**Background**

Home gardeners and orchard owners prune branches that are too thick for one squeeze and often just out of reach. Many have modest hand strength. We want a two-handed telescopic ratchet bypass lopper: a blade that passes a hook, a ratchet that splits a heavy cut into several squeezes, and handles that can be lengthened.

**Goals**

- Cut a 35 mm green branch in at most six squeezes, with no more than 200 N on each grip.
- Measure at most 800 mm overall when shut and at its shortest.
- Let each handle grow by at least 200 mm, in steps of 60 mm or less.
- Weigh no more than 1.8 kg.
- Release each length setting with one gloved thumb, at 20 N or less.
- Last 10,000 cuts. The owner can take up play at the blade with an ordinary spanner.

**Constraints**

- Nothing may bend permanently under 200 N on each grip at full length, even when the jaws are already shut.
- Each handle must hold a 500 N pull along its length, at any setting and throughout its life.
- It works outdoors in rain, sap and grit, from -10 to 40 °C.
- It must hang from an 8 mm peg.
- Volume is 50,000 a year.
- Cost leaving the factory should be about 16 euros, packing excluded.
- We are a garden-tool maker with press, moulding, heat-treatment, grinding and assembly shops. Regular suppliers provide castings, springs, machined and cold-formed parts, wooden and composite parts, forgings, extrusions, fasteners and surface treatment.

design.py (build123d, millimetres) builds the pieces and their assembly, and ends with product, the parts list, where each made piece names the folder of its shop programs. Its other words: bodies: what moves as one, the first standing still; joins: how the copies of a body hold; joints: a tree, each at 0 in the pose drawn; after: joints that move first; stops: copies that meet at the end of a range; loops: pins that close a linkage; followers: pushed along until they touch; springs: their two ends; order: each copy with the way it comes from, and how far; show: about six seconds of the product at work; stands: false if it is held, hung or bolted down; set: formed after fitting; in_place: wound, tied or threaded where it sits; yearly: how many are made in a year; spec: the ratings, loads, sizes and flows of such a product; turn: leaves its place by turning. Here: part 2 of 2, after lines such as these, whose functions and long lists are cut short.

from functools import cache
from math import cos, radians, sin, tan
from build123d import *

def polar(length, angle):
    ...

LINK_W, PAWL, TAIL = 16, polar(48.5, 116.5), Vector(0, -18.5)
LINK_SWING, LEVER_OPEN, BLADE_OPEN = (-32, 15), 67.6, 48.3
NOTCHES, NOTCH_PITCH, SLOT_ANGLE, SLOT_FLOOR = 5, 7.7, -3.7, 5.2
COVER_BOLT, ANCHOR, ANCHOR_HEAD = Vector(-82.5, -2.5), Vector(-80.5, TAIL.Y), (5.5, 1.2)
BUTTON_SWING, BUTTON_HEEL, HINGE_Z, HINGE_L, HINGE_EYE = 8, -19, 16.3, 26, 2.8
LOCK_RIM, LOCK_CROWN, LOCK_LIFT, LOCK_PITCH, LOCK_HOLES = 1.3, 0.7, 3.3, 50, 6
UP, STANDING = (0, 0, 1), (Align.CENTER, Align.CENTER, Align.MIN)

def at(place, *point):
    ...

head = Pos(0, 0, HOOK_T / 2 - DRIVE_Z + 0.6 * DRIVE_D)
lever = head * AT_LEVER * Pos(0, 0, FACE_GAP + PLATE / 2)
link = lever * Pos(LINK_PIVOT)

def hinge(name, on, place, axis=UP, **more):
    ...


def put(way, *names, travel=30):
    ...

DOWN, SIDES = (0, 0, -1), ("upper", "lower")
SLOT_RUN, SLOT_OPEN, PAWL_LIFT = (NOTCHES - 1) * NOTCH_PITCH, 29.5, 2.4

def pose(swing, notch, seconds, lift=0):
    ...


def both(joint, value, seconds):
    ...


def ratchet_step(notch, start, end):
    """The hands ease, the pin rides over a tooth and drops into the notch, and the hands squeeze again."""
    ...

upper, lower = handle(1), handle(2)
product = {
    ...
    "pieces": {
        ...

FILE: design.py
        "Pawl washer": {"bought": "small washer ISO 7092 M4, 300 HV", "material": "steel", "finish": "zinc steel"},
        "Cover bolt": {"bought": "ISO4017 M4x14", "finish": "zinc steel"},
        "Dowel": {"bought": "heavy-duty coiled spring pin ISO 8748 5x10", "material": "spring steel", "finish": "zinc steel"},
        "Hinge pin": {"bought": "coiled spring pin ISO 8751 2.5x26", "material": "stainless steel", "finish": "stainless steel"},

        "Plug pin": {"bought": "slotted spring pin ISO 8752 4x28", "material": "stainless steel", "finish": "stainless steel"},
        "Grip pin": {"bought": "slotted spring pin ISO 8752 4x28", "material": "stainless steel", "finish": "stainless steel"},
        "Tang rivet": {"bought": "semi-tubular rivet DIN 7338 B 4x20", "material": "steel", "finish": "zinc steel", "set": True},
        "Sleeve rivet": {"bought": "grooved drive rivet ISO 8746 5x6", "material": "steel", "finish": "zinc steel"}},
    "bodies": {
        "frame": ["Hook-1", *upper["fixed"]],
        "blade": ["Blade-1", "Pivot bolt-1", "Pivot nut-1"],
        "lever": ["Lever-1", "Front cover-1", "Back cover-1", "Cover bolt-1", "Small nut-3", "Cover rivet-1", "Link bolt-1", "Pivot nut-3",
                  "Pivot bolt-2", "Pivot nut-2", "Dowel-1", "Ratchet spring-1", *lower["fixed"]],
        "link": ["Link-1", "Link-2", "Tail pin-1", "Small nut-2"],
        "pawl": ["Pawl pin-1", "Pawl washer-1", "Small nut-1"],
        **upper["bodies"], **lower["bodies"]},
    "joins": [["Stop stud-1", "Hook-1", "stake"], ["Cover rivet-1", "Back cover-1", "stake"], ["Dowel-1", "Lever-1", "press"],
              *upper["joins"], *lower["joins"]],
    "joints": [
        {"name": "pawl", "type": "turn-slide", "on": "blade", "moves": "pawl", "at": at(head), "axis": list(polar(-1, SLOT_ANGLE)), "about": UP,
         "range": {"slide": [0, SLOT_RUN], "turn": [0, PAWL_LIFT]}, "after": {"lever": 28, "pawl.turn": PAWL_LIFT}},
        hinge("link", "lever", link, range=LINK_SWING, after={"pawl.slide": 3 * NOTCH_PITCH, "pawl.turn": 0}),
        hinge("lever", "frame", lever, range=[0, LEVER_OPEN], holds_by="hand"),
        hinge("blade", "frame", head, range=[0, BLADE_OPEN], holds_by=["Pivot bolt-1", "Washer-1"]),  # in a cut the wood holds it too
        *upper["joints"], *lower["joints"]],
    "loops": [{"between": ["link", "pawl"], "at": at(link, PAWL), "axis": UP}],
    "stops": [{"joint": "blade", "at": 0, "between": ["Blade-1", "Stop stud-1"]},
              {"joint": "link", "at": LINK_SWING[0], "between": ["Link-2", "Dowel-1"]},
              {"joint": "link", "at": LINK_SWING[1], "between": ["Blade-1", "Lever-1"]},
              *upper["stops"], *lower["stops"]],
    "followers": upper["followers"] + lower["followers"],
    "springs": [{"copy": "Ratchet spring-1", "from": ["lever", at(lever, ANCHOR)], "to": ["link", at(link, TAIL)]},
                *upper["springs"], *lower["springs"]],
    "order": [
        {"put": ["Hook-1"]}, *put(UP, "Stop stud-1"), *upper["riveting"],
        {"group": "lever", "steps": [{"put": ["Lever-1"]}, *put(UP, "Dowel-1"), *lower["riveting"]]},
        *put(UP, "Blade-1", "@lever"), *put(DOWN, "Washer-1", "Washer-2", "Pivot bolt-1", "Pivot bolt-2"), *put(UP, "Pivot nut-1", "Pivot nut-2"),
        # The ratchet is stacked on its bolts, and the spring is hooked in the open, before the front cover goes on.
        {"group": "ratchet", "steps": [{"put": ["Back cover-1"]}, *put(UP, "Cover rivet-1"), *put(DOWN, "Link bolt-1", "Cover bolt-1"),
                                       *put(UP, "Link-1"), *put(DOWN, "Pawl pin-1", "Tail pin-1")]},
        *put(DOWN, "@ratchet"), *put(UP, "Link-2", "Pawl washer-1", "Small nut-1", "Small nut-2"),
        {"put": ["Ratchet spring-1"], "in_place": "opened"}, *put(UP, "Front cover-1", "Pivot nut-3", "Small nut-3"),
        *upper["order"], *lower["order"]],
    "show": [both("button", BUTTON_SWING, 0.2), both("handle", 3 * LOCK_PITCH, 0.8), both("button", 0, 0.2),
             pose(LINK_SWING[0], 0, 0.5, PAWL_LIFT), pose(LINK_SWING[0], SLOT_OPEN / NOTCH_PITCH, 0.6, PAWL_LIFT),
             pose(-26, 4, 0.1), pose(12, 4, 0.8),
             *ratchet_step(3, -5, 12), *ratchet_step(2, -5, 12), *ratchet_step(1, -5, 9), *ratchet_step(0, -9, 0)],
}
